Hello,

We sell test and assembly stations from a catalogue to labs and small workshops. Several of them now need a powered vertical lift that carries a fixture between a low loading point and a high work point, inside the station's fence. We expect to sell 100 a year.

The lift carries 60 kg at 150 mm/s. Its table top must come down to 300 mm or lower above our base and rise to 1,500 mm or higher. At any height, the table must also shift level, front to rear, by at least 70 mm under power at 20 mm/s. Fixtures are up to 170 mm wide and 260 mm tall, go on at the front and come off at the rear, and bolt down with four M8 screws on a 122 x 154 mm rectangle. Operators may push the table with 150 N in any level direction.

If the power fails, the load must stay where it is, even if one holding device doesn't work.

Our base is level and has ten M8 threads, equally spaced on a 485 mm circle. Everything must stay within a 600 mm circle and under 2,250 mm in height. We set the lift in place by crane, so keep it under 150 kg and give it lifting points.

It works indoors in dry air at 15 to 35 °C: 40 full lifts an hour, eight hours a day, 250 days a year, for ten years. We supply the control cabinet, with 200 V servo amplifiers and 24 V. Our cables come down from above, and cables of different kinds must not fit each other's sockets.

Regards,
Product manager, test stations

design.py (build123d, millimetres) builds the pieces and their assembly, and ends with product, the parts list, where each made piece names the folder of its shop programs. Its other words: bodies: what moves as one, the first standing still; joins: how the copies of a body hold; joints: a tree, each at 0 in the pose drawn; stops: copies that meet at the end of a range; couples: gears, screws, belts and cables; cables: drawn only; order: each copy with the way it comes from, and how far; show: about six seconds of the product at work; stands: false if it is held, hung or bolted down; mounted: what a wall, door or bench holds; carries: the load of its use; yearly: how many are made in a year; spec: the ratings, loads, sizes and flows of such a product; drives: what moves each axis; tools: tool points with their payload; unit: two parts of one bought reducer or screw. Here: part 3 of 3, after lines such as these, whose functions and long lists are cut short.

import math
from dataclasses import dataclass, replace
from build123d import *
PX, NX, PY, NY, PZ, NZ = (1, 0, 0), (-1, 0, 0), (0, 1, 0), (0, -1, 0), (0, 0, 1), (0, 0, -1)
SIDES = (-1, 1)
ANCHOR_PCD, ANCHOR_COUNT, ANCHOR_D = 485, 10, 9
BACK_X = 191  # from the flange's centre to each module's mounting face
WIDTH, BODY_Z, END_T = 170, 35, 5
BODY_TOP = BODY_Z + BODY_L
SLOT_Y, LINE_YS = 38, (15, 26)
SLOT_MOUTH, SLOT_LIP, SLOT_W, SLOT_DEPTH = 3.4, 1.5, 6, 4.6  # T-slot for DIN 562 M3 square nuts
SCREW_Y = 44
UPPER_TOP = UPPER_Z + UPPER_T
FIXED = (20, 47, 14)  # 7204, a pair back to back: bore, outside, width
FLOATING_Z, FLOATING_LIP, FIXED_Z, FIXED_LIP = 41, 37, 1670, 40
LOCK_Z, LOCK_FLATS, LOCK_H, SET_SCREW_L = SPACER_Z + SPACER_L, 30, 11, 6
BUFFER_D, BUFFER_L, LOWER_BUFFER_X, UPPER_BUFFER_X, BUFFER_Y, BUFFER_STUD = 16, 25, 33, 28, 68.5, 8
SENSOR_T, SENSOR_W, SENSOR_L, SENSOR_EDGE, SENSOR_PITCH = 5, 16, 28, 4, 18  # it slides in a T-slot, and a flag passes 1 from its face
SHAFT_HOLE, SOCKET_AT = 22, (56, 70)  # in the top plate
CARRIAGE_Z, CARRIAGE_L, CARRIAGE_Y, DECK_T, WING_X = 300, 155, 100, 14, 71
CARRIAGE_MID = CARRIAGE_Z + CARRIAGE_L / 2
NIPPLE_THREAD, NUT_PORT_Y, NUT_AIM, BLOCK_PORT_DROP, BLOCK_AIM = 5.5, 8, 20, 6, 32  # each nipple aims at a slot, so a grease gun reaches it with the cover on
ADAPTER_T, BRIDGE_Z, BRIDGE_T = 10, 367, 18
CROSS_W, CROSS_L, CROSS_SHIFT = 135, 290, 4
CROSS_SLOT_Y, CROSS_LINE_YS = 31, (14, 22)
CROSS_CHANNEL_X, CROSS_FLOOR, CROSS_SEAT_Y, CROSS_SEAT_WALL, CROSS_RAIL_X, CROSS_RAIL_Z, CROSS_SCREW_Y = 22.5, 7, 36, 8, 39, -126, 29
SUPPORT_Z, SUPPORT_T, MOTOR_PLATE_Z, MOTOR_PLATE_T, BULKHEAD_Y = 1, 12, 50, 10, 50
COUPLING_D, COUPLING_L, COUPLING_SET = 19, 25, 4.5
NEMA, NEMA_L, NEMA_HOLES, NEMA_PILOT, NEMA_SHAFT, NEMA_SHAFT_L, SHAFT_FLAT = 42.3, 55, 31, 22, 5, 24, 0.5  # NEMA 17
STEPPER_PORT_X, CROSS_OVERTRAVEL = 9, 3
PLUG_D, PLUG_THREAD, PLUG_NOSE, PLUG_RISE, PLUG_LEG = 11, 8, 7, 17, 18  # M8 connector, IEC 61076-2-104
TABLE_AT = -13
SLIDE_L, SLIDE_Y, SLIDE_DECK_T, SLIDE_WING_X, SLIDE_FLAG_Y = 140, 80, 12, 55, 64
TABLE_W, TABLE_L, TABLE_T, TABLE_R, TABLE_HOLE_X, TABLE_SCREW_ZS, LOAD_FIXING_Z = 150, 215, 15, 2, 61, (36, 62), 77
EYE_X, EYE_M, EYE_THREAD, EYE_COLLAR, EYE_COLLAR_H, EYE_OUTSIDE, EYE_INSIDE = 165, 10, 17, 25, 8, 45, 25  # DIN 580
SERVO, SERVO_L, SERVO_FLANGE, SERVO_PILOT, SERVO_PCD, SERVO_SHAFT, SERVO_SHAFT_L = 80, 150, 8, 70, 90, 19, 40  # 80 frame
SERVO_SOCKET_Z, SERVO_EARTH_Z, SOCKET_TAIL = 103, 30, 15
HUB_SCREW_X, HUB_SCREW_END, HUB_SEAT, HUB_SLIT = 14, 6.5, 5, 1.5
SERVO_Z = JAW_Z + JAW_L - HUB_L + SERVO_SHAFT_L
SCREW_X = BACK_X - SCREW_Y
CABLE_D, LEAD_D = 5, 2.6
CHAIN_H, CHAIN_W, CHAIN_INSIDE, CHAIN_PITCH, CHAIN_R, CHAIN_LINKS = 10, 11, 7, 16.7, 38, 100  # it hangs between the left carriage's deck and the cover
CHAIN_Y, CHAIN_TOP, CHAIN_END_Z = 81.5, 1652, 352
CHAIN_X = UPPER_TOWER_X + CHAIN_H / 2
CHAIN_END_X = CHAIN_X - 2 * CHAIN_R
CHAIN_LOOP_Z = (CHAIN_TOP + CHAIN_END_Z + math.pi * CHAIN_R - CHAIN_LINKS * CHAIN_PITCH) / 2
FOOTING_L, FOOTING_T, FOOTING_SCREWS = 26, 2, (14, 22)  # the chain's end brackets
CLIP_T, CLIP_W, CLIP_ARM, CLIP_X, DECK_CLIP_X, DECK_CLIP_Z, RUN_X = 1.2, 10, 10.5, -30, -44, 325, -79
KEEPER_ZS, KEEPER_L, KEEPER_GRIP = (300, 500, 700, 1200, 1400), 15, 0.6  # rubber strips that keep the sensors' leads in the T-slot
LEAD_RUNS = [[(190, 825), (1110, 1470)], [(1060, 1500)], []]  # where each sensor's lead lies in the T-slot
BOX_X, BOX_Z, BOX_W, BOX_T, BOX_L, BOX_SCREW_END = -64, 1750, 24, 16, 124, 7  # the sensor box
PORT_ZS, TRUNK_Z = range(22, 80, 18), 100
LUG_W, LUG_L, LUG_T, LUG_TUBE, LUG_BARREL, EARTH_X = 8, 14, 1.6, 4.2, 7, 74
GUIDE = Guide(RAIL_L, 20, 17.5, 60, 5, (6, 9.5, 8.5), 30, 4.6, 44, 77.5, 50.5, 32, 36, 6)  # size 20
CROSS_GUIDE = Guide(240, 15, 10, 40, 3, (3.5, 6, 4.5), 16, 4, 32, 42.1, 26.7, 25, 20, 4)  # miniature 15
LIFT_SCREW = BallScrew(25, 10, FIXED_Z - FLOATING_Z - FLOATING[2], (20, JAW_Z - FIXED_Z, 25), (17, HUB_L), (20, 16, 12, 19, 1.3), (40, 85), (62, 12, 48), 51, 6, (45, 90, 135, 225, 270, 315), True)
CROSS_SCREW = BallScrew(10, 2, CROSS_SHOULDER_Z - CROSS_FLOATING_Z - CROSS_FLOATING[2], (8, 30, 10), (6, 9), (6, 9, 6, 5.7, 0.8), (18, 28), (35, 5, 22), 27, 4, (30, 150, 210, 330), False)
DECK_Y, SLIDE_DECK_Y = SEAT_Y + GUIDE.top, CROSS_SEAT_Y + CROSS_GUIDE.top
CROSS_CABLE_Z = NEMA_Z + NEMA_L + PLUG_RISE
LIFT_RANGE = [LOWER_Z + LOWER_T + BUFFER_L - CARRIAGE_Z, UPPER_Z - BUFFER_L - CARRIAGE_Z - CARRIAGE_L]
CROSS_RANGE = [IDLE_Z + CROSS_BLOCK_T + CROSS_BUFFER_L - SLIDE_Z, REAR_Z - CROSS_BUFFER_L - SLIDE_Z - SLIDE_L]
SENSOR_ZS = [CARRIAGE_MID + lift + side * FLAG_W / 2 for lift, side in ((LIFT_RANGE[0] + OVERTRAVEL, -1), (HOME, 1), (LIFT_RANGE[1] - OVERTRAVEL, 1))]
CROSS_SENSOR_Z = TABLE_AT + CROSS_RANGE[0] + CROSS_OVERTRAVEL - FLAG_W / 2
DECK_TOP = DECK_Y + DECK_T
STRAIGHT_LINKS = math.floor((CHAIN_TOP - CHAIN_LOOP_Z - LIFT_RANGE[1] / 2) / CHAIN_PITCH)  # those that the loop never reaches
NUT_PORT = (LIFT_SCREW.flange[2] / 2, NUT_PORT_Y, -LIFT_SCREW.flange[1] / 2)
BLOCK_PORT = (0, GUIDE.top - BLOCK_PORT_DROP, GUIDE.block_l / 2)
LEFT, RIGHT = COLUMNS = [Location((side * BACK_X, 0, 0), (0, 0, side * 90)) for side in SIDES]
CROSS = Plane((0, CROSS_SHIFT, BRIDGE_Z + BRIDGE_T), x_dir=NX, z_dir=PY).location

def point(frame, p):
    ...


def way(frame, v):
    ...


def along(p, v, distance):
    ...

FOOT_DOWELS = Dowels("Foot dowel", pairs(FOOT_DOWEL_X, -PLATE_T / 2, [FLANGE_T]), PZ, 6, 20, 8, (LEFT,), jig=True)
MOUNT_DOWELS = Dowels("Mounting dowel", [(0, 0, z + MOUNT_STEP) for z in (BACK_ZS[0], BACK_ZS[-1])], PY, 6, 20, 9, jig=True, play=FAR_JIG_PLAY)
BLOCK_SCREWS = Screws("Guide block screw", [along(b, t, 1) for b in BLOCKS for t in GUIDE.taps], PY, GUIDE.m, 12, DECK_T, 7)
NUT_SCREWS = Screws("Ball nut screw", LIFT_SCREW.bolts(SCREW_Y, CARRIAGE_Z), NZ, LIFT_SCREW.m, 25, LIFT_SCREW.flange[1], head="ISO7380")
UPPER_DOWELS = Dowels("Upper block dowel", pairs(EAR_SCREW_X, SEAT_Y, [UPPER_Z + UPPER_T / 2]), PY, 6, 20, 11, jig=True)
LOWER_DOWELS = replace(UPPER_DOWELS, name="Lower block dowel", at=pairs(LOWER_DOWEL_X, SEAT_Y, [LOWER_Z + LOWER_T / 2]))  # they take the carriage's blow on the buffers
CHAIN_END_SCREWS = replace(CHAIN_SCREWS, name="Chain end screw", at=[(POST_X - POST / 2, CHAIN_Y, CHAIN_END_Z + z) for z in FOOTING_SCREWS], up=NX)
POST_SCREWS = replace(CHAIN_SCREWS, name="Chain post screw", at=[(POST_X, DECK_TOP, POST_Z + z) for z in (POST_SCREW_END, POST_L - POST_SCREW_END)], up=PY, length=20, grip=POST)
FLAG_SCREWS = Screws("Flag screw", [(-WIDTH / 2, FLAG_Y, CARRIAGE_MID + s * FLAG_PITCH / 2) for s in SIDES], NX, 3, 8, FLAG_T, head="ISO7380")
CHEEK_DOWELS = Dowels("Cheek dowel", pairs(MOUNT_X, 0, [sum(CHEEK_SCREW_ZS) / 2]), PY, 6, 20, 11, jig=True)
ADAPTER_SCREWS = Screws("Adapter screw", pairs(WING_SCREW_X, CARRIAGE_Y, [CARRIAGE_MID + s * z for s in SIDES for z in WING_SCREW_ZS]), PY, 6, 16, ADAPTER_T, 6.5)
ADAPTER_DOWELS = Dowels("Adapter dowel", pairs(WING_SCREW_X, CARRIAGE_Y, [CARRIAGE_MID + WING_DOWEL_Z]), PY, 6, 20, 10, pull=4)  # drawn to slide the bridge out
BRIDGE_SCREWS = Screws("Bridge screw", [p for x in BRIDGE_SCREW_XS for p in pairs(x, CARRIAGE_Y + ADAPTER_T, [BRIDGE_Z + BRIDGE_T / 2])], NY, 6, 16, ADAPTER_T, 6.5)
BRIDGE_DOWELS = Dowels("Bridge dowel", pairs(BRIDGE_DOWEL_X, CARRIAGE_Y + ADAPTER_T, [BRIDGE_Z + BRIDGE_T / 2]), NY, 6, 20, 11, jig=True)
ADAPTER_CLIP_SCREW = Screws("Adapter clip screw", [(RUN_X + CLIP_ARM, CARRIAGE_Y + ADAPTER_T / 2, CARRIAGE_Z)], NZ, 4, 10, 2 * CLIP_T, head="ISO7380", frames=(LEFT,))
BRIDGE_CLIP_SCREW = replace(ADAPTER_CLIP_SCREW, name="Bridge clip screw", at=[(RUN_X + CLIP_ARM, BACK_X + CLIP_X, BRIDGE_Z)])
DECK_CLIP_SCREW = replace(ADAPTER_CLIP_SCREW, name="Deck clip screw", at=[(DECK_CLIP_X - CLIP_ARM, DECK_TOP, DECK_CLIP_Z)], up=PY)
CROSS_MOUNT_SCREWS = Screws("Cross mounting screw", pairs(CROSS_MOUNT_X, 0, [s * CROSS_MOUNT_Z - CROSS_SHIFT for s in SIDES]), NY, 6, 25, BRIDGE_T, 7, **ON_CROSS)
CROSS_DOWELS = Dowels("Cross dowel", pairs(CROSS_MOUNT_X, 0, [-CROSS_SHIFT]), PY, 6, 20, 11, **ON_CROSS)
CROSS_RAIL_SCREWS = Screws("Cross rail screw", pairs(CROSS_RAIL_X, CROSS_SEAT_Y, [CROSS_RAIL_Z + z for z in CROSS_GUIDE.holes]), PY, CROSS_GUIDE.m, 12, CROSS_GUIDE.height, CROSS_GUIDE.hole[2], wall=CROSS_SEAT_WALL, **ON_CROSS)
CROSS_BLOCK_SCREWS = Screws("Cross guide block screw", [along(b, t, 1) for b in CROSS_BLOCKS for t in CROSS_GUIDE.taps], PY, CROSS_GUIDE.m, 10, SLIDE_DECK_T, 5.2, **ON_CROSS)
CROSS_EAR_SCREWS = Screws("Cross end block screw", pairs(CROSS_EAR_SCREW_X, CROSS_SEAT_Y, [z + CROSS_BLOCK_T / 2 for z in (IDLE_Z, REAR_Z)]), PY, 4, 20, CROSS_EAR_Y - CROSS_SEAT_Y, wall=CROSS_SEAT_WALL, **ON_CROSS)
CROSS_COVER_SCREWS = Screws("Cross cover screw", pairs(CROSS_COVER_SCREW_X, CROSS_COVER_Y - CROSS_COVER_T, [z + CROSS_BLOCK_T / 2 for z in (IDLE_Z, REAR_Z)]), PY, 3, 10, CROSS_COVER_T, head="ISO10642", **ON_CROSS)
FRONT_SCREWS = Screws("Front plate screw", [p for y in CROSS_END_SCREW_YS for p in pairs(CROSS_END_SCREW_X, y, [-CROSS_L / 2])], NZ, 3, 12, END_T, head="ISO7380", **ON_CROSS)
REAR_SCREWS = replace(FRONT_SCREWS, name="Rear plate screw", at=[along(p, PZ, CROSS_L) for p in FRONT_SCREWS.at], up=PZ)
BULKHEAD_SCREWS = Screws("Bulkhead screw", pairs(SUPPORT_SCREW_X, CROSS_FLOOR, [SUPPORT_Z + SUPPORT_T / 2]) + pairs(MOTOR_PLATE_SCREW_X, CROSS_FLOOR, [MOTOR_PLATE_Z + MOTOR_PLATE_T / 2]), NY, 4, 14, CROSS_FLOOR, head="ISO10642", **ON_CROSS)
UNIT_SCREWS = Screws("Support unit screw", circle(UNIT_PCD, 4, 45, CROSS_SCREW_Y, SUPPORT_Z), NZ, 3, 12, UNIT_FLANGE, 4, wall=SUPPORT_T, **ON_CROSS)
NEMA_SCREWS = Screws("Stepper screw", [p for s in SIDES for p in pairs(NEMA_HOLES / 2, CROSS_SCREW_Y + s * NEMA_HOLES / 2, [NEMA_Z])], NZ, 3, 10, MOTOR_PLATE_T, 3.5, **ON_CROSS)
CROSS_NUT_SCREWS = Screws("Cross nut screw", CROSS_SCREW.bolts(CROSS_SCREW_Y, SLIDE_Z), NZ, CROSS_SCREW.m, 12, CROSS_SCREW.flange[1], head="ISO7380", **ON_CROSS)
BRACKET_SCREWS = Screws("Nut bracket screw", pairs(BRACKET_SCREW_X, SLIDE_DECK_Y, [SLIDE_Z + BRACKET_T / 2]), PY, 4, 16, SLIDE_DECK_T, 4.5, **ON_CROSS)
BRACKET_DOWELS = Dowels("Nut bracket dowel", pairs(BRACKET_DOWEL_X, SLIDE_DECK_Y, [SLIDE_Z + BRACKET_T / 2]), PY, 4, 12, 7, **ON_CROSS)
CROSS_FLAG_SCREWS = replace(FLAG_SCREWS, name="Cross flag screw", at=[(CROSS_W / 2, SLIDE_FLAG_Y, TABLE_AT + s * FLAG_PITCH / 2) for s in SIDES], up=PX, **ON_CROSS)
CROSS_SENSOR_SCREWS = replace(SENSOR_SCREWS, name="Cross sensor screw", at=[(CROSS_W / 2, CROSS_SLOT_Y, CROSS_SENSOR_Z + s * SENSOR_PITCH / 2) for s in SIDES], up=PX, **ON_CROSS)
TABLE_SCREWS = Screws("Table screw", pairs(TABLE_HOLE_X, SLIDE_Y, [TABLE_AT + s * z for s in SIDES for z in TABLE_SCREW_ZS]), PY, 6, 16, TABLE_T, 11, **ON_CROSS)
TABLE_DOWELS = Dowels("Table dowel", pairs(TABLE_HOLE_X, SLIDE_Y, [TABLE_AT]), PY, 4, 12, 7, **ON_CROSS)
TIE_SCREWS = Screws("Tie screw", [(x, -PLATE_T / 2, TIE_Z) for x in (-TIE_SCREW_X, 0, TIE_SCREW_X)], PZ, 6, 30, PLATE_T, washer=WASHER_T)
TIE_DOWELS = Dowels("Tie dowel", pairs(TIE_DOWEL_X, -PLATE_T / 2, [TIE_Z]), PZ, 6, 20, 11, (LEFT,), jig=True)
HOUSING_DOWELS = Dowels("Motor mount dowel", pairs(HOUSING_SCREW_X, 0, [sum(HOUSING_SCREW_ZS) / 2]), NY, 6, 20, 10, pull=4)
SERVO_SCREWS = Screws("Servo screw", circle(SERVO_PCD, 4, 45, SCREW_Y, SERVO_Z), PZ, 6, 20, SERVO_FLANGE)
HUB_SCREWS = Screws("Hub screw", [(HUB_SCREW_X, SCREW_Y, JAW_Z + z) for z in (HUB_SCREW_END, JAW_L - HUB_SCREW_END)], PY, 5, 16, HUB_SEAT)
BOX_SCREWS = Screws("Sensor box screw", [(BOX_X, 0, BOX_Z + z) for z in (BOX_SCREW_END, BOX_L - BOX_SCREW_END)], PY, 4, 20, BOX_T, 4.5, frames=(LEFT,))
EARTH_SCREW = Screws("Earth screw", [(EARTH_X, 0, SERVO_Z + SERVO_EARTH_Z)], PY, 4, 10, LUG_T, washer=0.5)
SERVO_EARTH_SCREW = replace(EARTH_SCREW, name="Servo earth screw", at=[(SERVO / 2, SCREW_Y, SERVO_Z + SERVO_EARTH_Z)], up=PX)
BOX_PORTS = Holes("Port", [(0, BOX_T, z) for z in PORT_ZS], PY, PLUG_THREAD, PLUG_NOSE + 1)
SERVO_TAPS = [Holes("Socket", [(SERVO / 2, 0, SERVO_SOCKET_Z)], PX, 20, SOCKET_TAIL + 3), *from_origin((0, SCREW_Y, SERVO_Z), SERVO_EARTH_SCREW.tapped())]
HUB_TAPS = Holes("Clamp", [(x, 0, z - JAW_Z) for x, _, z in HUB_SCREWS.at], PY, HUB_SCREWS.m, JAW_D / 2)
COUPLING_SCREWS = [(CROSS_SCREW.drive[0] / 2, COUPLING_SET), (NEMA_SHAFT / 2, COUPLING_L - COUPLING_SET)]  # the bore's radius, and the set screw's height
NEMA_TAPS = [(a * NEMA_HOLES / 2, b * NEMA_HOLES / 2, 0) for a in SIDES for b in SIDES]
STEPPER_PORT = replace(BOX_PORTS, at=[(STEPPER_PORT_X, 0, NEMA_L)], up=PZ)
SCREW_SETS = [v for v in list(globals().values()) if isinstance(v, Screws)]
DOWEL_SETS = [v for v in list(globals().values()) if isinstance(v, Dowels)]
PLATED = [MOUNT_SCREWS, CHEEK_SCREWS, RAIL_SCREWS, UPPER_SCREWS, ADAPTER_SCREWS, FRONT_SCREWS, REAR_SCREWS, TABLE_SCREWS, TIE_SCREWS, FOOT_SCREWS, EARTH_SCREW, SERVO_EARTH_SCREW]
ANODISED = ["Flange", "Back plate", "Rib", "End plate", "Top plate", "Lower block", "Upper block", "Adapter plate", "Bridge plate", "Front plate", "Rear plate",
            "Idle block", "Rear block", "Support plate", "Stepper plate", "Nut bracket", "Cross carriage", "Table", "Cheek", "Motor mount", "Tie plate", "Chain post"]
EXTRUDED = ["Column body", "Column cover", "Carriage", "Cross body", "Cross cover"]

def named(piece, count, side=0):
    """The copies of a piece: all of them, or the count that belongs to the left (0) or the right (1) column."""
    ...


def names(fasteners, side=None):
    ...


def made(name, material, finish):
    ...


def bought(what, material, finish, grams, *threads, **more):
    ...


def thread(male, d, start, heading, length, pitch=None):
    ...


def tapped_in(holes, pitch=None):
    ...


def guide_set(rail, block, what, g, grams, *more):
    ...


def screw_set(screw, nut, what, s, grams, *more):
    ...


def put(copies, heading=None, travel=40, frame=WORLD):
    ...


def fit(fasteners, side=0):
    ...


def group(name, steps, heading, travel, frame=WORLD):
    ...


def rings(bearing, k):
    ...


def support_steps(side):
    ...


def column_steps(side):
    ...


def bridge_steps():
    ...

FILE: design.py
def cross_steps():
    def on(copies, heading, travel=40):
        return put(copies, heading, travel, CROSS)

    blocks, buffers, ear_screws = named("Cross guide block", 4), named("Cross buffer", 4), names(CROSS_EAR_SCREWS)
    fixed_end = [put("Support plate-1"), on(["Support unit-1", "Support unit inner ring-1"], NZ), fit(UNIT_SCREWS)]
    motor = [put("Stepper plate-1"), on(["Stepper motor-1", "Stepper shaft-1"], PZ), fit(NEMA_SCREWS)]
    spindle = [put(["Cross ball screw-1", "Cross ball nut-1"]), on("Nut bracket-1", PZ, 140), fit(CROSS_NUT_SCREWS), fit(BRACKET_DOWELS), *group("cross fixed end", fixed_end, PZ, 60, CROSS),
               on("Cross lock nut-1", PZ), on("Coupling-1", PZ), *group("cross motor", motor, PZ, 40, CROSS), on(named("Coupling set screw", 2), PY),
               on(rings("Cross bearing", 1), NZ), on("Cross circlip-1", NZ, 15), on("Idle block-1", NZ), on(buffers[:2], PZ, 20)]
    module = [put("Cross body-1"), on(named("Cross rail", 2), PY), fit(CROSS_RAIL_SCREWS), on(blocks[:2], NZ, 220), on(blocks[2:], NZ, 130),
              *group("cross spindle", spindle, PY, 60, CROSS), fit(BULKHEAD_SCREWS), on(ear_screws[:2], PY),
              on("Cross carriage-1", PY), fit(CROSS_BLOCK_SCREWS), fit(BRACKET_SCREWS), fit(TABLE_DOWELS),
              on(named("Sensor nut", 8)[6:], NZ, 120), on("Sensor-4", PX, 20), fit(CROSS_SENSOR_SCREWS),
              on("Front plate-1", NZ), fit(FRONT_SCREWS), on("Flag-3", PX, 20), fit(CROSS_FLAG_SCREWS)]
    # The rear block stands over the plugs' coupling nuts, so it follows them
    closing = [*group("rear stop", [put("Rear block-1"), on(buffers[2:], NZ, 20)], PY, 40, CROSS), on(ear_screws[2:], PY),
               on("Cross cover-1", PY), fit(CROSS_COVER_SCREWS), on("Table-1", PY), fit(TABLE_SCREWS), on("Rear plate-1", PZ), fit(REAR_SCREWS)]
    return [fit(CROSS_DOWELS), *group("cross module", module, PZ, 100), fit(CROSS_MOUNT_SCREWS), on(["Stepper plug-1", "Sensor plug-4"], PZ), *closing]


def servo_steps(side):
    k, frame, lugs = side + 1, COLUMNS[side], named("Earth lug", 2, side)
    motor = [put([f"Servo motor-{k}", f"Servo shaft-{k}"]), put(f"Key-{k}", NX, 20, frame), put(f"Power socket-{k}", PX, 30, frame),
             put(lugs[1], PX, 20, frame), put(f"Servo earth washer-{k}", PX, 20, frame), fit(SERVO_EARTH_SCREW, side)]
    return [*group(f"servo {k}", motor, PZ, 50), fit(SERVO_SCREWS, side), put(names(HUB_SCREWS, side)[1], PY, 60, frame),
            put(lugs[0], PY, 20, frame), put(f"Earth washer-{k}", PY, 20, frame), fit(EARTH_SCREW, side)]


def head_steps():
    return [*servo_steps(0), *servo_steps(1), put("Sensor box-1", PY, 30, LEFT), fit(BOX_SCREWS), put(named("Sensor plug", 3), PY, 30, LEFT),
            fit(TIE_DOWELS), put("Tie plate-1", PZ), put(named("Tie washer", 6), PZ, 20), fit(TIE_SCREWS, 0), fit(TIE_SCREWS, 1), put(named("Eye bolt", 2), PZ)]


def cable(d, finish, *legs):
    return {"d": d, "finish": finish, "through": [[body, point(frame, p), way(frame, heading)] for body, frame, points in legs for p, heading in points]}


def earth_wire(column):
    z = SERVO_Z + SERVO_EARTH_Z
    return cable(LEAD_D, "yellow plastic", ("frame", column, [(((SERVO + LUG_TUBE) / 2, SCREW_Y - LUG_L, z), NY), ((EARTH_X - LUG_L, LUG_TUBE / 2, z), PX)]))


def sensor_lead(k):
    """Up the T-slot behind its keepers, outside it round the parked screws and the sensors above, and into its port."""
    inside, outside, step = SLOT_DEPTH - (WIDTH + LEAD_D) / 2 - 0.1, -(WIDTH + LEAD_D) / 2 - 0.3, 7 * LEAD_D
    lane, beside, r = SLOT_Y + (-1.5, 1.5, 0)[k], SLOT_Y - (10, 7, 0)[k], 4 * LEAD_D + 3 * k
    points = [(-(WIDTH + SENSOR_T) / 2, SLOT_Y, SENSOR_ZS[k] + SENSOR_L / 2)]
    for n, (low, high) in enumerate(LEAD_RUNS[k]):
        points += [(outside, beside, low - 1.5 * step)] * n + [(outside, SLOT_Y, low), (inside, SLOT_Y, low + step), (inside, lane, low + 2 * step)]
        points += [(inside, lane, high - 2 * step), (inside, SLOT_Y, high - step), (outside, SLOT_Y, high), (outside, beside, high + 1.5 * step)]
    x, y, z = BOX_X - PLUG_LEG, BOX_T + PLUG_RISE, BOX_Z + PORT_ZS[k]
    points += [(outside, beside, UPPER_TOP), (x - r, y, z - r)]
    return cable(LEAD_D, "grey plastic", ("frame", LEFT, [*((p, PZ) for p in points), ((x, y, z), PX)]))


def cross_sensor_lead():
    """Along the bridge beside the cross body, over the bridge's rear edge, and up through the notch."""
    x, edge, r = (CROSS_W + SENSOR_T) / 2, WIDTH / 2 - CROSS_SHIFT, 4 * LEAD_D
    return cable(LEAD_D, "grey plastic", ("bridge", CROSS, [((x, CROSS_SLOT_Y, CROSS_SENSOR_Z + SENSOR_L / 2), PZ), ((x, LEAD_D, edge / 2), PZ), ((x, LEAD_D, edge - LEAD_D), PZ),
                                                            ((x - r, -r, edge + 1.5 * r), (-1, -0.3, 0.6)), ((STEPPER_PORT_X + r, -r, CROSS_CABLE_Z), NX),
                                                            ((STEPPER_PORT_X, 0, CROSS_CABLE_Z), PY), ((STEPPER_PORT_X, CROSS_SCREW_Y - PLUG_LEG, CROSS_CABLE_Z), PY)]))


def chain_loop():
    """The energy chain's rolling part, from its last straight link to its end on the carriage."""
    frame = [((CHAIN_X, CHAIN_Y, CHAIN_TOP - STRAIGHT_LINKS * CHAIN_PITCH), NZ), ((CHAIN_X, CHAIN_Y, CHAIN_LOOP_Z), NZ),
             ((CHAIN_X - CHAIN_R, CHAIN_Y, CHAIN_LOOP_Z - CHAIN_R), NX), ((CHAIN_END_X, CHAIN_Y, CHAIN_LOOP_Z), PZ)]
    return ("frame", LEFT, frame), ("bridge", LEFT, [((CHAIN_END_X, CHAIN_Y, CHAIN_END_Z), PZ)])


def cross_cable():
    """From the socket through the energy chain, round onto the deck, out under the cover's lip, beneath the bridge and up into the cross module."""
    r, top, turn = 3 * CABLE_D, CHAIN_END_Z + FOOTING_L, BACK_X + STEPPER_PORT_X
    deck, under, beneath = DECK_TOP + CABLE_D / 2 + CLIP_T, CARRIAGE_Z - CABLE_D / 2 - CLIP_T, BRIDGE_Z - CABLE_D / 2 - CLIP_T
    rise, level = CARRIAGE_Y + ADAPTER_T + 2 + r, beneath - BRIDGE_Z - BRIDGE_T
    return cable(CABLE_D, "black rubber",
                 ("frame", LEFT, [((*SOCKET_AT, BODY_TOP + END_T - SOCKET_TAIL), NZ), ((CHAIN_X, CHAIN_Y, CHAIN_TOP + FOOTING_L), NZ)]), *chain_loop(),
                 ("bridge", LEFT, [((CHAIN_END_X, CHAIN_Y, top), PZ), ((CHAIN_END_X - r, CHAIN_Y - 1, top + r), NX), ((CHAIN_END_X - 2 * r, deck, top), NZ),
                                   ((DECK_CLIP_X, deck, DECK_CLIP_Z + CLIP_W / 2), NZ), ((DECK_CLIP_X, deck, CARRIAGE_Z + 5), NZ), ((DECK_CLIP_X - 13, 72, CARRIAGE_Z - 14), (-4, -1, -1)),
                                   ((RUN_X, 83, CARRIAGE_Z - 9), (-2, 7, 4)), ((RUN_X, CARRIAGE_Y, under), PY), ((RUN_X, rise - r, under), PY), ((RUN_X, rise, under + r), PZ), ((RUN_X, rise, beneath - r), PZ),
                                   ((RUN_X, rise + r, beneath), PY), ((RUN_X, turn - r, beneath), PY), ((RUN_X - r, turn, beneath), NX)]),
                 ("bridge", CROSS, [((-STEPPER_PORT_X, y, z), heading) for y, z, heading in ((level, CROSS_CABLE_Z - r, PZ), (level + r, CROSS_CABLE_Z, PY), (CROSS_SCREW_Y - PLUG_LEG, CROSS_CABLE_Z, PY))]))


def screw_body(side):
    k = side + 1
    return [f"Ball screw-{k}", *named("Fixed bearing inner ring", 2, side), f"Floating bearing inner ring-{k}", f"Circlip-{k}", f"Spacer-{k}", f"Lock nut-{k}", f"Lock nut set screw-{k}",
            f"Screw key-{k}", f"Jaw coupling-{k}", *names(HUB_SCREWS, side), f"Servo shaft-{k}", f"Key-{k}"]


SERVO_NAME = "AC servo motor 750 W 200 V, 2.4 N m, 3000 rpm, 80 frame, with 24 V spring brake 3.2 N m and 17-bit absolute encoder, for one hybrid cable"
STEPPER_NAME = "NEMA 17 closed-loop stepper motor 24 V 1.7 A, 0.42 N m, with driver, encoder and home input"
UNIT_NAME = "FK8 fixed-side support unit with two angular contact bearings"
FIXED_NAME = "angular contact ball bearing 7204 2RS, 20 x 47 x 14"
TOOL_POINT = point(CROSS, (0, SLIDE_Y + TABLE_T, TABLE_AT))

product = {
    "name": "Twin-column vertical ball screw lift",
    "yearly": 100,
    "pieces": {
        **{k: v for name in ANODISED for k, v in made(name, "aluminium 6061-T6", "aluminium").items()},
        **{k: v for name in EXTRUDED for k, v in made(name, "aluminium 6063-T6", "aluminium").items()},
        **made("Retainer", "steel C45", "blackened steel"), **made("Spacer", "steel C45", "blackened steel"), **made("Flag", "structural steel S355", "blackened steel"),
        **guide_set("Rail", "Guide block", "profile rail and carriages 20, standard, 1600 long, 17.8 kN", GUIDE, (3540, 300), thread(False, 6, BLOCK_PORT, NZ, NIPPLE_THREAD + 2)),
        **guide_set("Cross rail", "Cross guide block", "profile rail and carriages miniature 15, standard, 240 long, 4.61 kN", CROSS_GUIDE, (255, 59)),
        **screw_set("Ball screw", "Ball nut", f"ball screw and nut 25 x 10, thread {LIFT_SCREW.thread_l} long, 29 kN", LIFT_SCREW, (6000, 572), thread(False, 6, NUT_PORT, NX, NIPPLE_THREAD + 2)),
        **screw_set("Cross ball screw", "Cross ball nut", f"ball screw and nut 10 x 2, thread {CROSS_SCREW.thread_l} long, 2.4 kN", CROSS_SCREW, (88, 49)),
        **dict.fromkeys(("Grease nipple", "Block nipple"), bought("grease nipple M6, DIN 71412 B, 45 degrees", "zinc steel", "zinc steel", 6.1, thread(True, 6, (0, 0, 0), NZ, NIPPLE_THREAD))),
        "Fixed bearing inner ring": bought(FIXED_NAME, "bearing steel", "ground steel", 35),
        "Fixed bearing outer ring": bought(FIXED_NAME, "bearing steel", "ground steel", 75),
        "Floating bearing inner ring": {"bought": "BEARING 6004"}, "Floating bearing outer ring": {"bought": "BEARING 6004"},
        "Cross bearing inner ring": {"bought": "BEARING 626"}, "Cross bearing outer ring": {"bought": "BEARING 626"},
        "Support unit": bought(UNIT_NAME, "steel", "blackened steel", 110), "Support unit inner ring": bought(UNIT_NAME, "bearing steel", "ground steel", 10),
        "Circlip": bought("shaft circlip DIN 471 20 x 1.2, groove 19 x 1.3", "spring steel", "blackened steel", 1.3),
        "Cross circlip": bought("shaft circlip DIN 471 6 x 0.7, groove 5.7 x 0.8", "spring steel", "blackened steel", 0.1),
        "Lock nut": bought("bearing lock nut M20x1, 30 across flats", "steel", "blackened steel", 40, thread(False, FIXED[0], (0, 0, 0), PZ, LOCK_H, 1),
                           thread(False, 4, (LOCK_FLATS / 2, 0, LOCK_H / 2), NX, (LOCK_FLATS - FIXED[0]) / 2)),
        "Lock nut set screw": {"bought": "ISO4026 M4x6"},
        "Cross lock nut": bought("bearing lock nut M8x1, 13 across flats", "steel", "blackened steel", 5, thread(False, 8, (0, 0, 0), PZ, 6.5, 1)),
        "Buffer": bought("polyurethane rubber buffer 16 x 25, 90 Shore A, stud M4", "rubber", "black rubber", 8, thread(True, 4, (0, 0, 0), NZ, BUFFER_STUD)),
        "Cross buffer": bought("polyurethane rubber buffer 10 x 12, 90 Shore A, stud M4", "rubber", "black rubber", 2, thread(True, 4, (0, 0, 0), NZ, BUFFER_STUD)),
        "Sensor": bought("flat inductive proximity sensor 5 x 16 x 28, sensing 2 mm, 24 V 10 mA, with lead", "PBT", "black plastic", 8),
        "Sensor plug": bought("angled plug M8 A, keyed, 3 pins, moulded on the sensor's lead, 60 V, 3 A", "PBT", "black plastic", 8, thread(True, PLUG_THREAD, (0, 0, 1), NZ, PLUG_NOSE, 1)),
        "Sensor box": bought("passive sensor distributor, 4 sockets M8 A, trunk connector M12 A, 8 pins, 30 V, 2 A", "PBT", "black plastic", 70, *tapped_in(BOX_PORTS, 1)),
        "Energy chain": bought(f"micro energy chain {CHAIN_INSIDE} x {CHAIN_INSIDE}, radius {CHAIN_R}, {CHAIN_LINKS} links of {CHAIN_PITCH}, with fixed end bracket", "PA6", "black plastic", 85),
        "Chain end": bought(f"moving end bracket for micro energy chain {CHAIN_INSIDE} x {CHAIN_INSIDE}", "PA6", "black plastic", 1.5),
        **dict.fromkeys(("Slot nut", "Sensor nut"), bought("square nut DIN 562 M3", "steel", "zinc steel", 0.3, thread(False, 3, (0, 0, 0), PZ, 1.8))),
        "Slot screw": {"bought": "ISO7045 M3x4"}, "Coupling set screw": {"bought": "ISO4026 M4x6"},
        "Blanking cap": bought("blanking cap M16x1.5, nylon", "PA6", "black plastic", 2, thread(True, 16, (0, 0, 0), NZ, 6)),
        "Cable clip": bought("nylon P-clip 5 mm, 10 wide, M4, black", "PA6", "black plastic", 0.6),
        "Coupling": bought("slit beam coupling 19 x 25, bores 5 and 6", "aluminium", "aluminium", 16, *[thread(False, 4, (0, COUPLING_D / 2, z), NY, COUPLING_D / 2 - r) for r, z in COUPLING_SCREWS]),
        "Stepper motor": bought(STEPPER_NAME, "laminated steel", "black paint", 310, *[thread(False, 3, p, PZ, 4.5) for p in NEMA_TAPS], thread(True, PLUG_THREAD, (-STEPPER_PORT_X, 0, NEMA_L), PZ, PLUG_NOSE, 1), *tapped_in(STEPPER_PORT, 1)),
        "Stepper plug": bought("angled cable plug M8, keyed, 4 pins, screw terminals, 30 V, 3 A", "PBT", "black plastic", 8, thread(False, PLUG_THREAD, (0, 0, 1), PZ, PLUG_NOSE - 1, 1)),
        "Cable keeper": bought("EPDM rubber strip 4 x 1.5, cut 15 long", "rubber", "black rubber", 0.1),
        "Stepper shaft": bought(STEPPER_NAME, "steel", "ground steel", 10),
        "Servo motor": bought(SERVO_NAME, "aluminium", "black paint", 2800, *(t for h in SERVO_TAPS for t in tapped_in(h))),
        "Servo shaft": bought(SERVO_NAME, "steel", "ground steel", 350),
        "Key": bought("parallel key DIN6885 A 6 x 6 x 25, steel C45", "steel C45", "bright steel", 6.7),
        "Screw key": bought("parallel key DIN6885 A 5 x 5 x 16, steel C45", "steel C45", "bright steel", 2.9),
        "Jaw coupling": bought("backlash-free jaw coupling 40 x 55, 17 N m, clamping hubs with keyways, bores 17 and 19", "aluminium", "aluminium", 130,
                               *[thread(False, HUB_TAPS.d, along(p, NY, HUB_SLIT / 2), NY, HUB_SCREWS.length - HUB_SEAT + 1) for p in HUB_TAPS.at]),
        "Eye bolt": bought("eye bolt DIN580 M10, 230 kg, steel C15E, zinc-plated", "steel", "zinc steel", 93, thread(True, EYE_M, (0, 0, 0), NZ, EYE_THREAD)),
        "Signal socket": bought("circular connector M12 B, 5 pins, screw-in flange M16, crimp contacts, 60 V, 4 A", "brass, nickel plated", "nickel", 22, thread(True, 16, (0, 0, 0), NZ, SOCKET_TAIL)),
        "Power socket": bought("hybrid servo connector M23, 8 pins and earth, 630 V, 28 A", "brass, nickel plated", "nickel", 65, thread(True, 20, (0, 0, 0), NZ, SOCKET_TAIL)),
        **dict.fromkeys(("Earth washer", "Servo earth washer"), bought("serrated lock washer DIN 6798 A, M4", "spring steel", "zinc steel", 0.1)),
        "Earth lug": bought("bare ring terminal 2.5 mm2, M4", "copper, tinned", "tin", 1.2),
        **{s.name: {"bought": f"{s.head} M{s.m}x{s.length}", "material": "steel", "finish": "zinc steel" if s in PLATED else "blackened steel"} for s in SCREW_SETS},
        **{s.name: bought(f"pull dowel ISO 8735 {s.d} x {s.length}, tapped M{s.pull}", "steel", "ground steel", 3.6) if s.pull else {"bought": f"ISO2338 {s.d}x{s.length}"} for s in DOWEL_SETS},
        "Foot washer": {"bought": "ISO7089 M8"}, "Tie washer": {"bought": "ISO7089 M6"},
    },
    "bodies": {
        "frame": ["Flange-1"],
        "bridge": [*(c for piece in ("Carriage", "Ball nut", "Grease nipple", "Flag", "Adapter plate", "Cross rail") for c in named(piece, 2)), *named("Guide block", 8), *named("Block nipple", 8), *named("Cross buffer", 4),
                   *named("Cable clip", 3), "Sensor-4", "Sensor plug-4", *named("Sensor nut", 8)[6:],
                   *(f"{piece}-1" for piece in ("Chain post", "Chain end", "Stepper plug", "Bridge plate", "Cross body", "Cross cover", "Front plate", "Rear plate", "Idle block", "Rear block", "Support plate", "Stepper plate", "Support unit", "Cross bearing outer ring", "Stepper motor")),
                   *(c for s in (BLOCK_SCREWS, NUT_SCREWS, POST_SCREWS, CHAIN_END_SCREWS, FLAG_SCREWS, ADAPTER_SCREWS, ADAPTER_DOWELS, BRIDGE_SCREWS, BRIDGE_DOWELS, ADAPTER_CLIP_SCREW, BRIDGE_CLIP_SCREW, DECK_CLIP_SCREW, CROSS_MOUNT_SCREWS,
                                 CROSS_DOWELS, CROSS_RAIL_SCREWS, CROSS_EAR_SCREWS, CROSS_COVER_SCREWS, CROSS_SENSOR_SCREWS, FRONT_SCREWS, REAR_SCREWS, BULKHEAD_SCREWS, UNIT_SCREWS, NEMA_SCREWS) for c in names(s))],
        "table": ["Table-1", "Cross carriage-1", "Nut bracket-1", "Cross ball nut-1", "Flag-3", *named("Cross guide block", 4),
                  *(c for s in (CROSS_BLOCK_SCREWS, CROSS_NUT_SCREWS, BRACKET_SCREWS, BRACKET_DOWELS, CROSS_FLAG_SCREWS, TABLE_SCREWS, TABLE_DOWELS) for c in names(s))],
        "left screw": screw_body(0),
        "right screw": screw_body(1),
        "cross screw": ["Cross ball screw-1", "Support unit inner ring-1", "Cross lock nut-1", "Cross bearing inner ring-1", "Cross circlip-1", "Coupling-1", *named("Coupling set screw", 2), "Stepper shaft-1"],
    },
    # Every screw, set screw and lock nut but those of the earth's path goes in with medium threadlocker, which is no join here
    "joins": [
        *([dowel, f"{host}-{side + 1}", "press"] for s, host in ((MOUNT_DOWELS, "Back plate"), (UPPER_DOWELS, "Column body"), (LOWER_DOWELS, "Column body"), (ADAPTER_DOWELS, "Carriage"), (CHEEK_DOWELS, "Cheek"), (HOUSING_DOWELS, "Motor mount"))
          for side in (0, 1) for dowel in names(s, side)),
        *([dowel, f"{host}-1", "press"] for s, host in ((FOOT_DOWELS, "Flange"), (TIE_DOWELS, "Cheek"), (BRIDGE_DOWELS, "Bridge plate"), (CROSS_DOWELS, "Bridge plate"), (BRACKET_DOWELS, "Nut bracket"), (TABLE_DOWELS, "Cross carriage")) for dowel in names(s)),
        *([f"Jaw coupling-{k}", f"{shaft}-{k}", "clamp"] for shaft in ("Ball screw", "Servo shaft") for k in (1, 2)),
        *([f"Circlip-{k}", f"Ball screw-{k}", "snap"] for k in (1, 2)), ["Cross circlip-1", "Cross ball screw-1", "snap"],
        *([keeper, "Column body-1", "clamp"] for keeper in named("Cable keeper", len(KEEPER_ZS))),  # each is squeezed between the T-slot's two lips
    ],

    "joints": [
        {"name": "lift", "type": "slide", "on": "frame", "moves": "bridge", "at": [0, 0, CARRIAGE_MID], "axis": PZ, "range": LIFT_RANGE},
        {"name": "cross", "type": "slide", "on": "bridge", "moves": "table", "at": point(CROSS, (0, SLIDE_DECK_Y, TABLE_AT)), "axis": PY, "range": CROSS_RANGE},
        *({"name": f"{name} screw", "type": "hinge", "on": "frame", "moves": f"{name} screw", "at": [side * SCREW_X, 0, FIXED_Z + FIXED[2]], "axis": PZ} for name, side in zip(("left", "right"), SIDES)),
        {"name": "cross screw", "type": "hinge", "on": "bridge", "moves": "cross screw", "at": point(CROSS, (0, CROSS_SCREW_Y, SUPPORT_Z)), "axis": PY},
    ],
    "stops": [
        {"joint": "lift", "at": LIFT_RANGE[0], "between": ["Carriage-1", "Buffer-1"]}, {"joint": "lift", "at": LIFT_RANGE[1], "between": ["Carriage-1", "Buffer-3"]},
        {"joint": "cross", "at": CROSS_RANGE[0], "between": ["Cross carriage-1", "Cross buffer-1"]}, {"joint": "cross", "at": CROSS_RANGE[1], "between": ["Cross carriage-1", "Cross buffer-3"]},
    ],
    "couples": [
        {"follows": "left screw", "drive": "lift", "ratio": -360 / LIFT_SCREW.lead, "between": ["Ball screw-1", "Ball nut-1"], "unit": True},
        {"follows": "right screw", "drive": "lift", "ratio": -360 / LIFT_SCREW.lead, "between": ["Ball screw-2", "Ball nut-2"], "unit": True},
        {"follows": "cross screw", "drive": "cross", "ratio": -360 / CROSS_SCREW.lead, "between": ["Cross ball screw-1", "Cross ball nut-1"], "unit": True},
    ],
    # Each lift screw has its own servo and brake. The right servo follows the left one's torque, so the screws share the load whatever their phase and lead error.
    # Either brake alone holds 2 kN, against 0.8 kN of bridge and load.
    "drives": [
        *({"joint": "lift", "by": [f"Servo motor-{k}", f"Servo shaft-{k}"], "rated": 1250, "peak": 3750, "speed": 150, "brake": True} for k in (1, 2)),  # 2.4 and 7.1 N m, direct, lead 10, 85%
        {"joint": "cross", "by": ["Stepper motor-1", "Stepper shaft-1"], "rated": 350, "peak": 550, "speed": 20},  # 0.14 and 0.21 of its 0.42 N m, lead 2, 85%
    ],
    "tools": [{"on": "Table-1", "at": TOOL_POINT, "payload_kg": 60}],
    # The two amplifiers, controller, safety relay and 24 V supply stand in their own cabinet. Its cables end at three kinds of connector on the head, and none fits another kind.
    # Power socket-1 and -2, M23: each servo's phases from its amplifier, 200 V, 4.4 A (13 A peak), and earth; its brake from the brake output, 24 V, 0.5 A; its encoder's pair.
    # Sensor box-1, M12 A: lower limit, home and upper limit (Sensor-1 to -3), 24 V, 10 mA each, to three controller inputs: the grey leads, each with its own plug.
    # Signal socket-1, M12 B: the cross motor's own driver, 24 V, 1.7 A, and its bus: the black chain cable. Sensor-4 plugs into that driver's home input.
    # A breaker feeds each amplifier, whose overload trip guards its servo. The 24 V rail has three fuses: brakes 2 A, cross motor 2 A, sensors 0.5 A.
    # The cabinet's stop button, or a fault of either amplifier, removes the torque of both and the 24 V of brakes and cross motor, so the brakes' springs hold the load.
    "cables": [
        *(earth_wire(column) for column in COLUMNS),
        *(sensor_lead(k) for k in range(3)),
        cross_sensor_lead(),
        cross_cable(),
        cable(CHAIN_H, "black plastic", *chain_loop()),
    ],
    # Each cable is laid before the keepers, clips and covers that hold it, which is no step here
    # It is built on trestles, and the left module is squared to the flange. The right column's foot screws are tightened with the bridge run down, its mounting and tie screws with the bridge run up
    # Each motor mount's screws are tightened once its servo is coupled and has turned, so that the coupling centres it
    "order": [put("Flange-1"), fit(FOOT_DOWELS), *support_steps(0), *support_steps(1), *column_steps(0), *column_steps(1), *bridge_steps(), *cross_steps(), *head_steps()],
    "show": [{"move": {"lift": -100, "cross": -16}, "seconds": 0.8}, {"move": {"lift": 650, "cross": 40}, "seconds": 5}, {"move": {"lift": 560, "cross": 26}, "seconds": 0.7}],
    "carries": [{"on": ["Table-1"], "newtons": 590}],
    "stands": False,  # bolted down, inside the fence of the machine that it serves
    "mounted": ["Flange-1"],
    "spec": {"grams": 113000, "mates": [["Flange-1", f"PCD {ANCHOR_PCD}"]]},
}
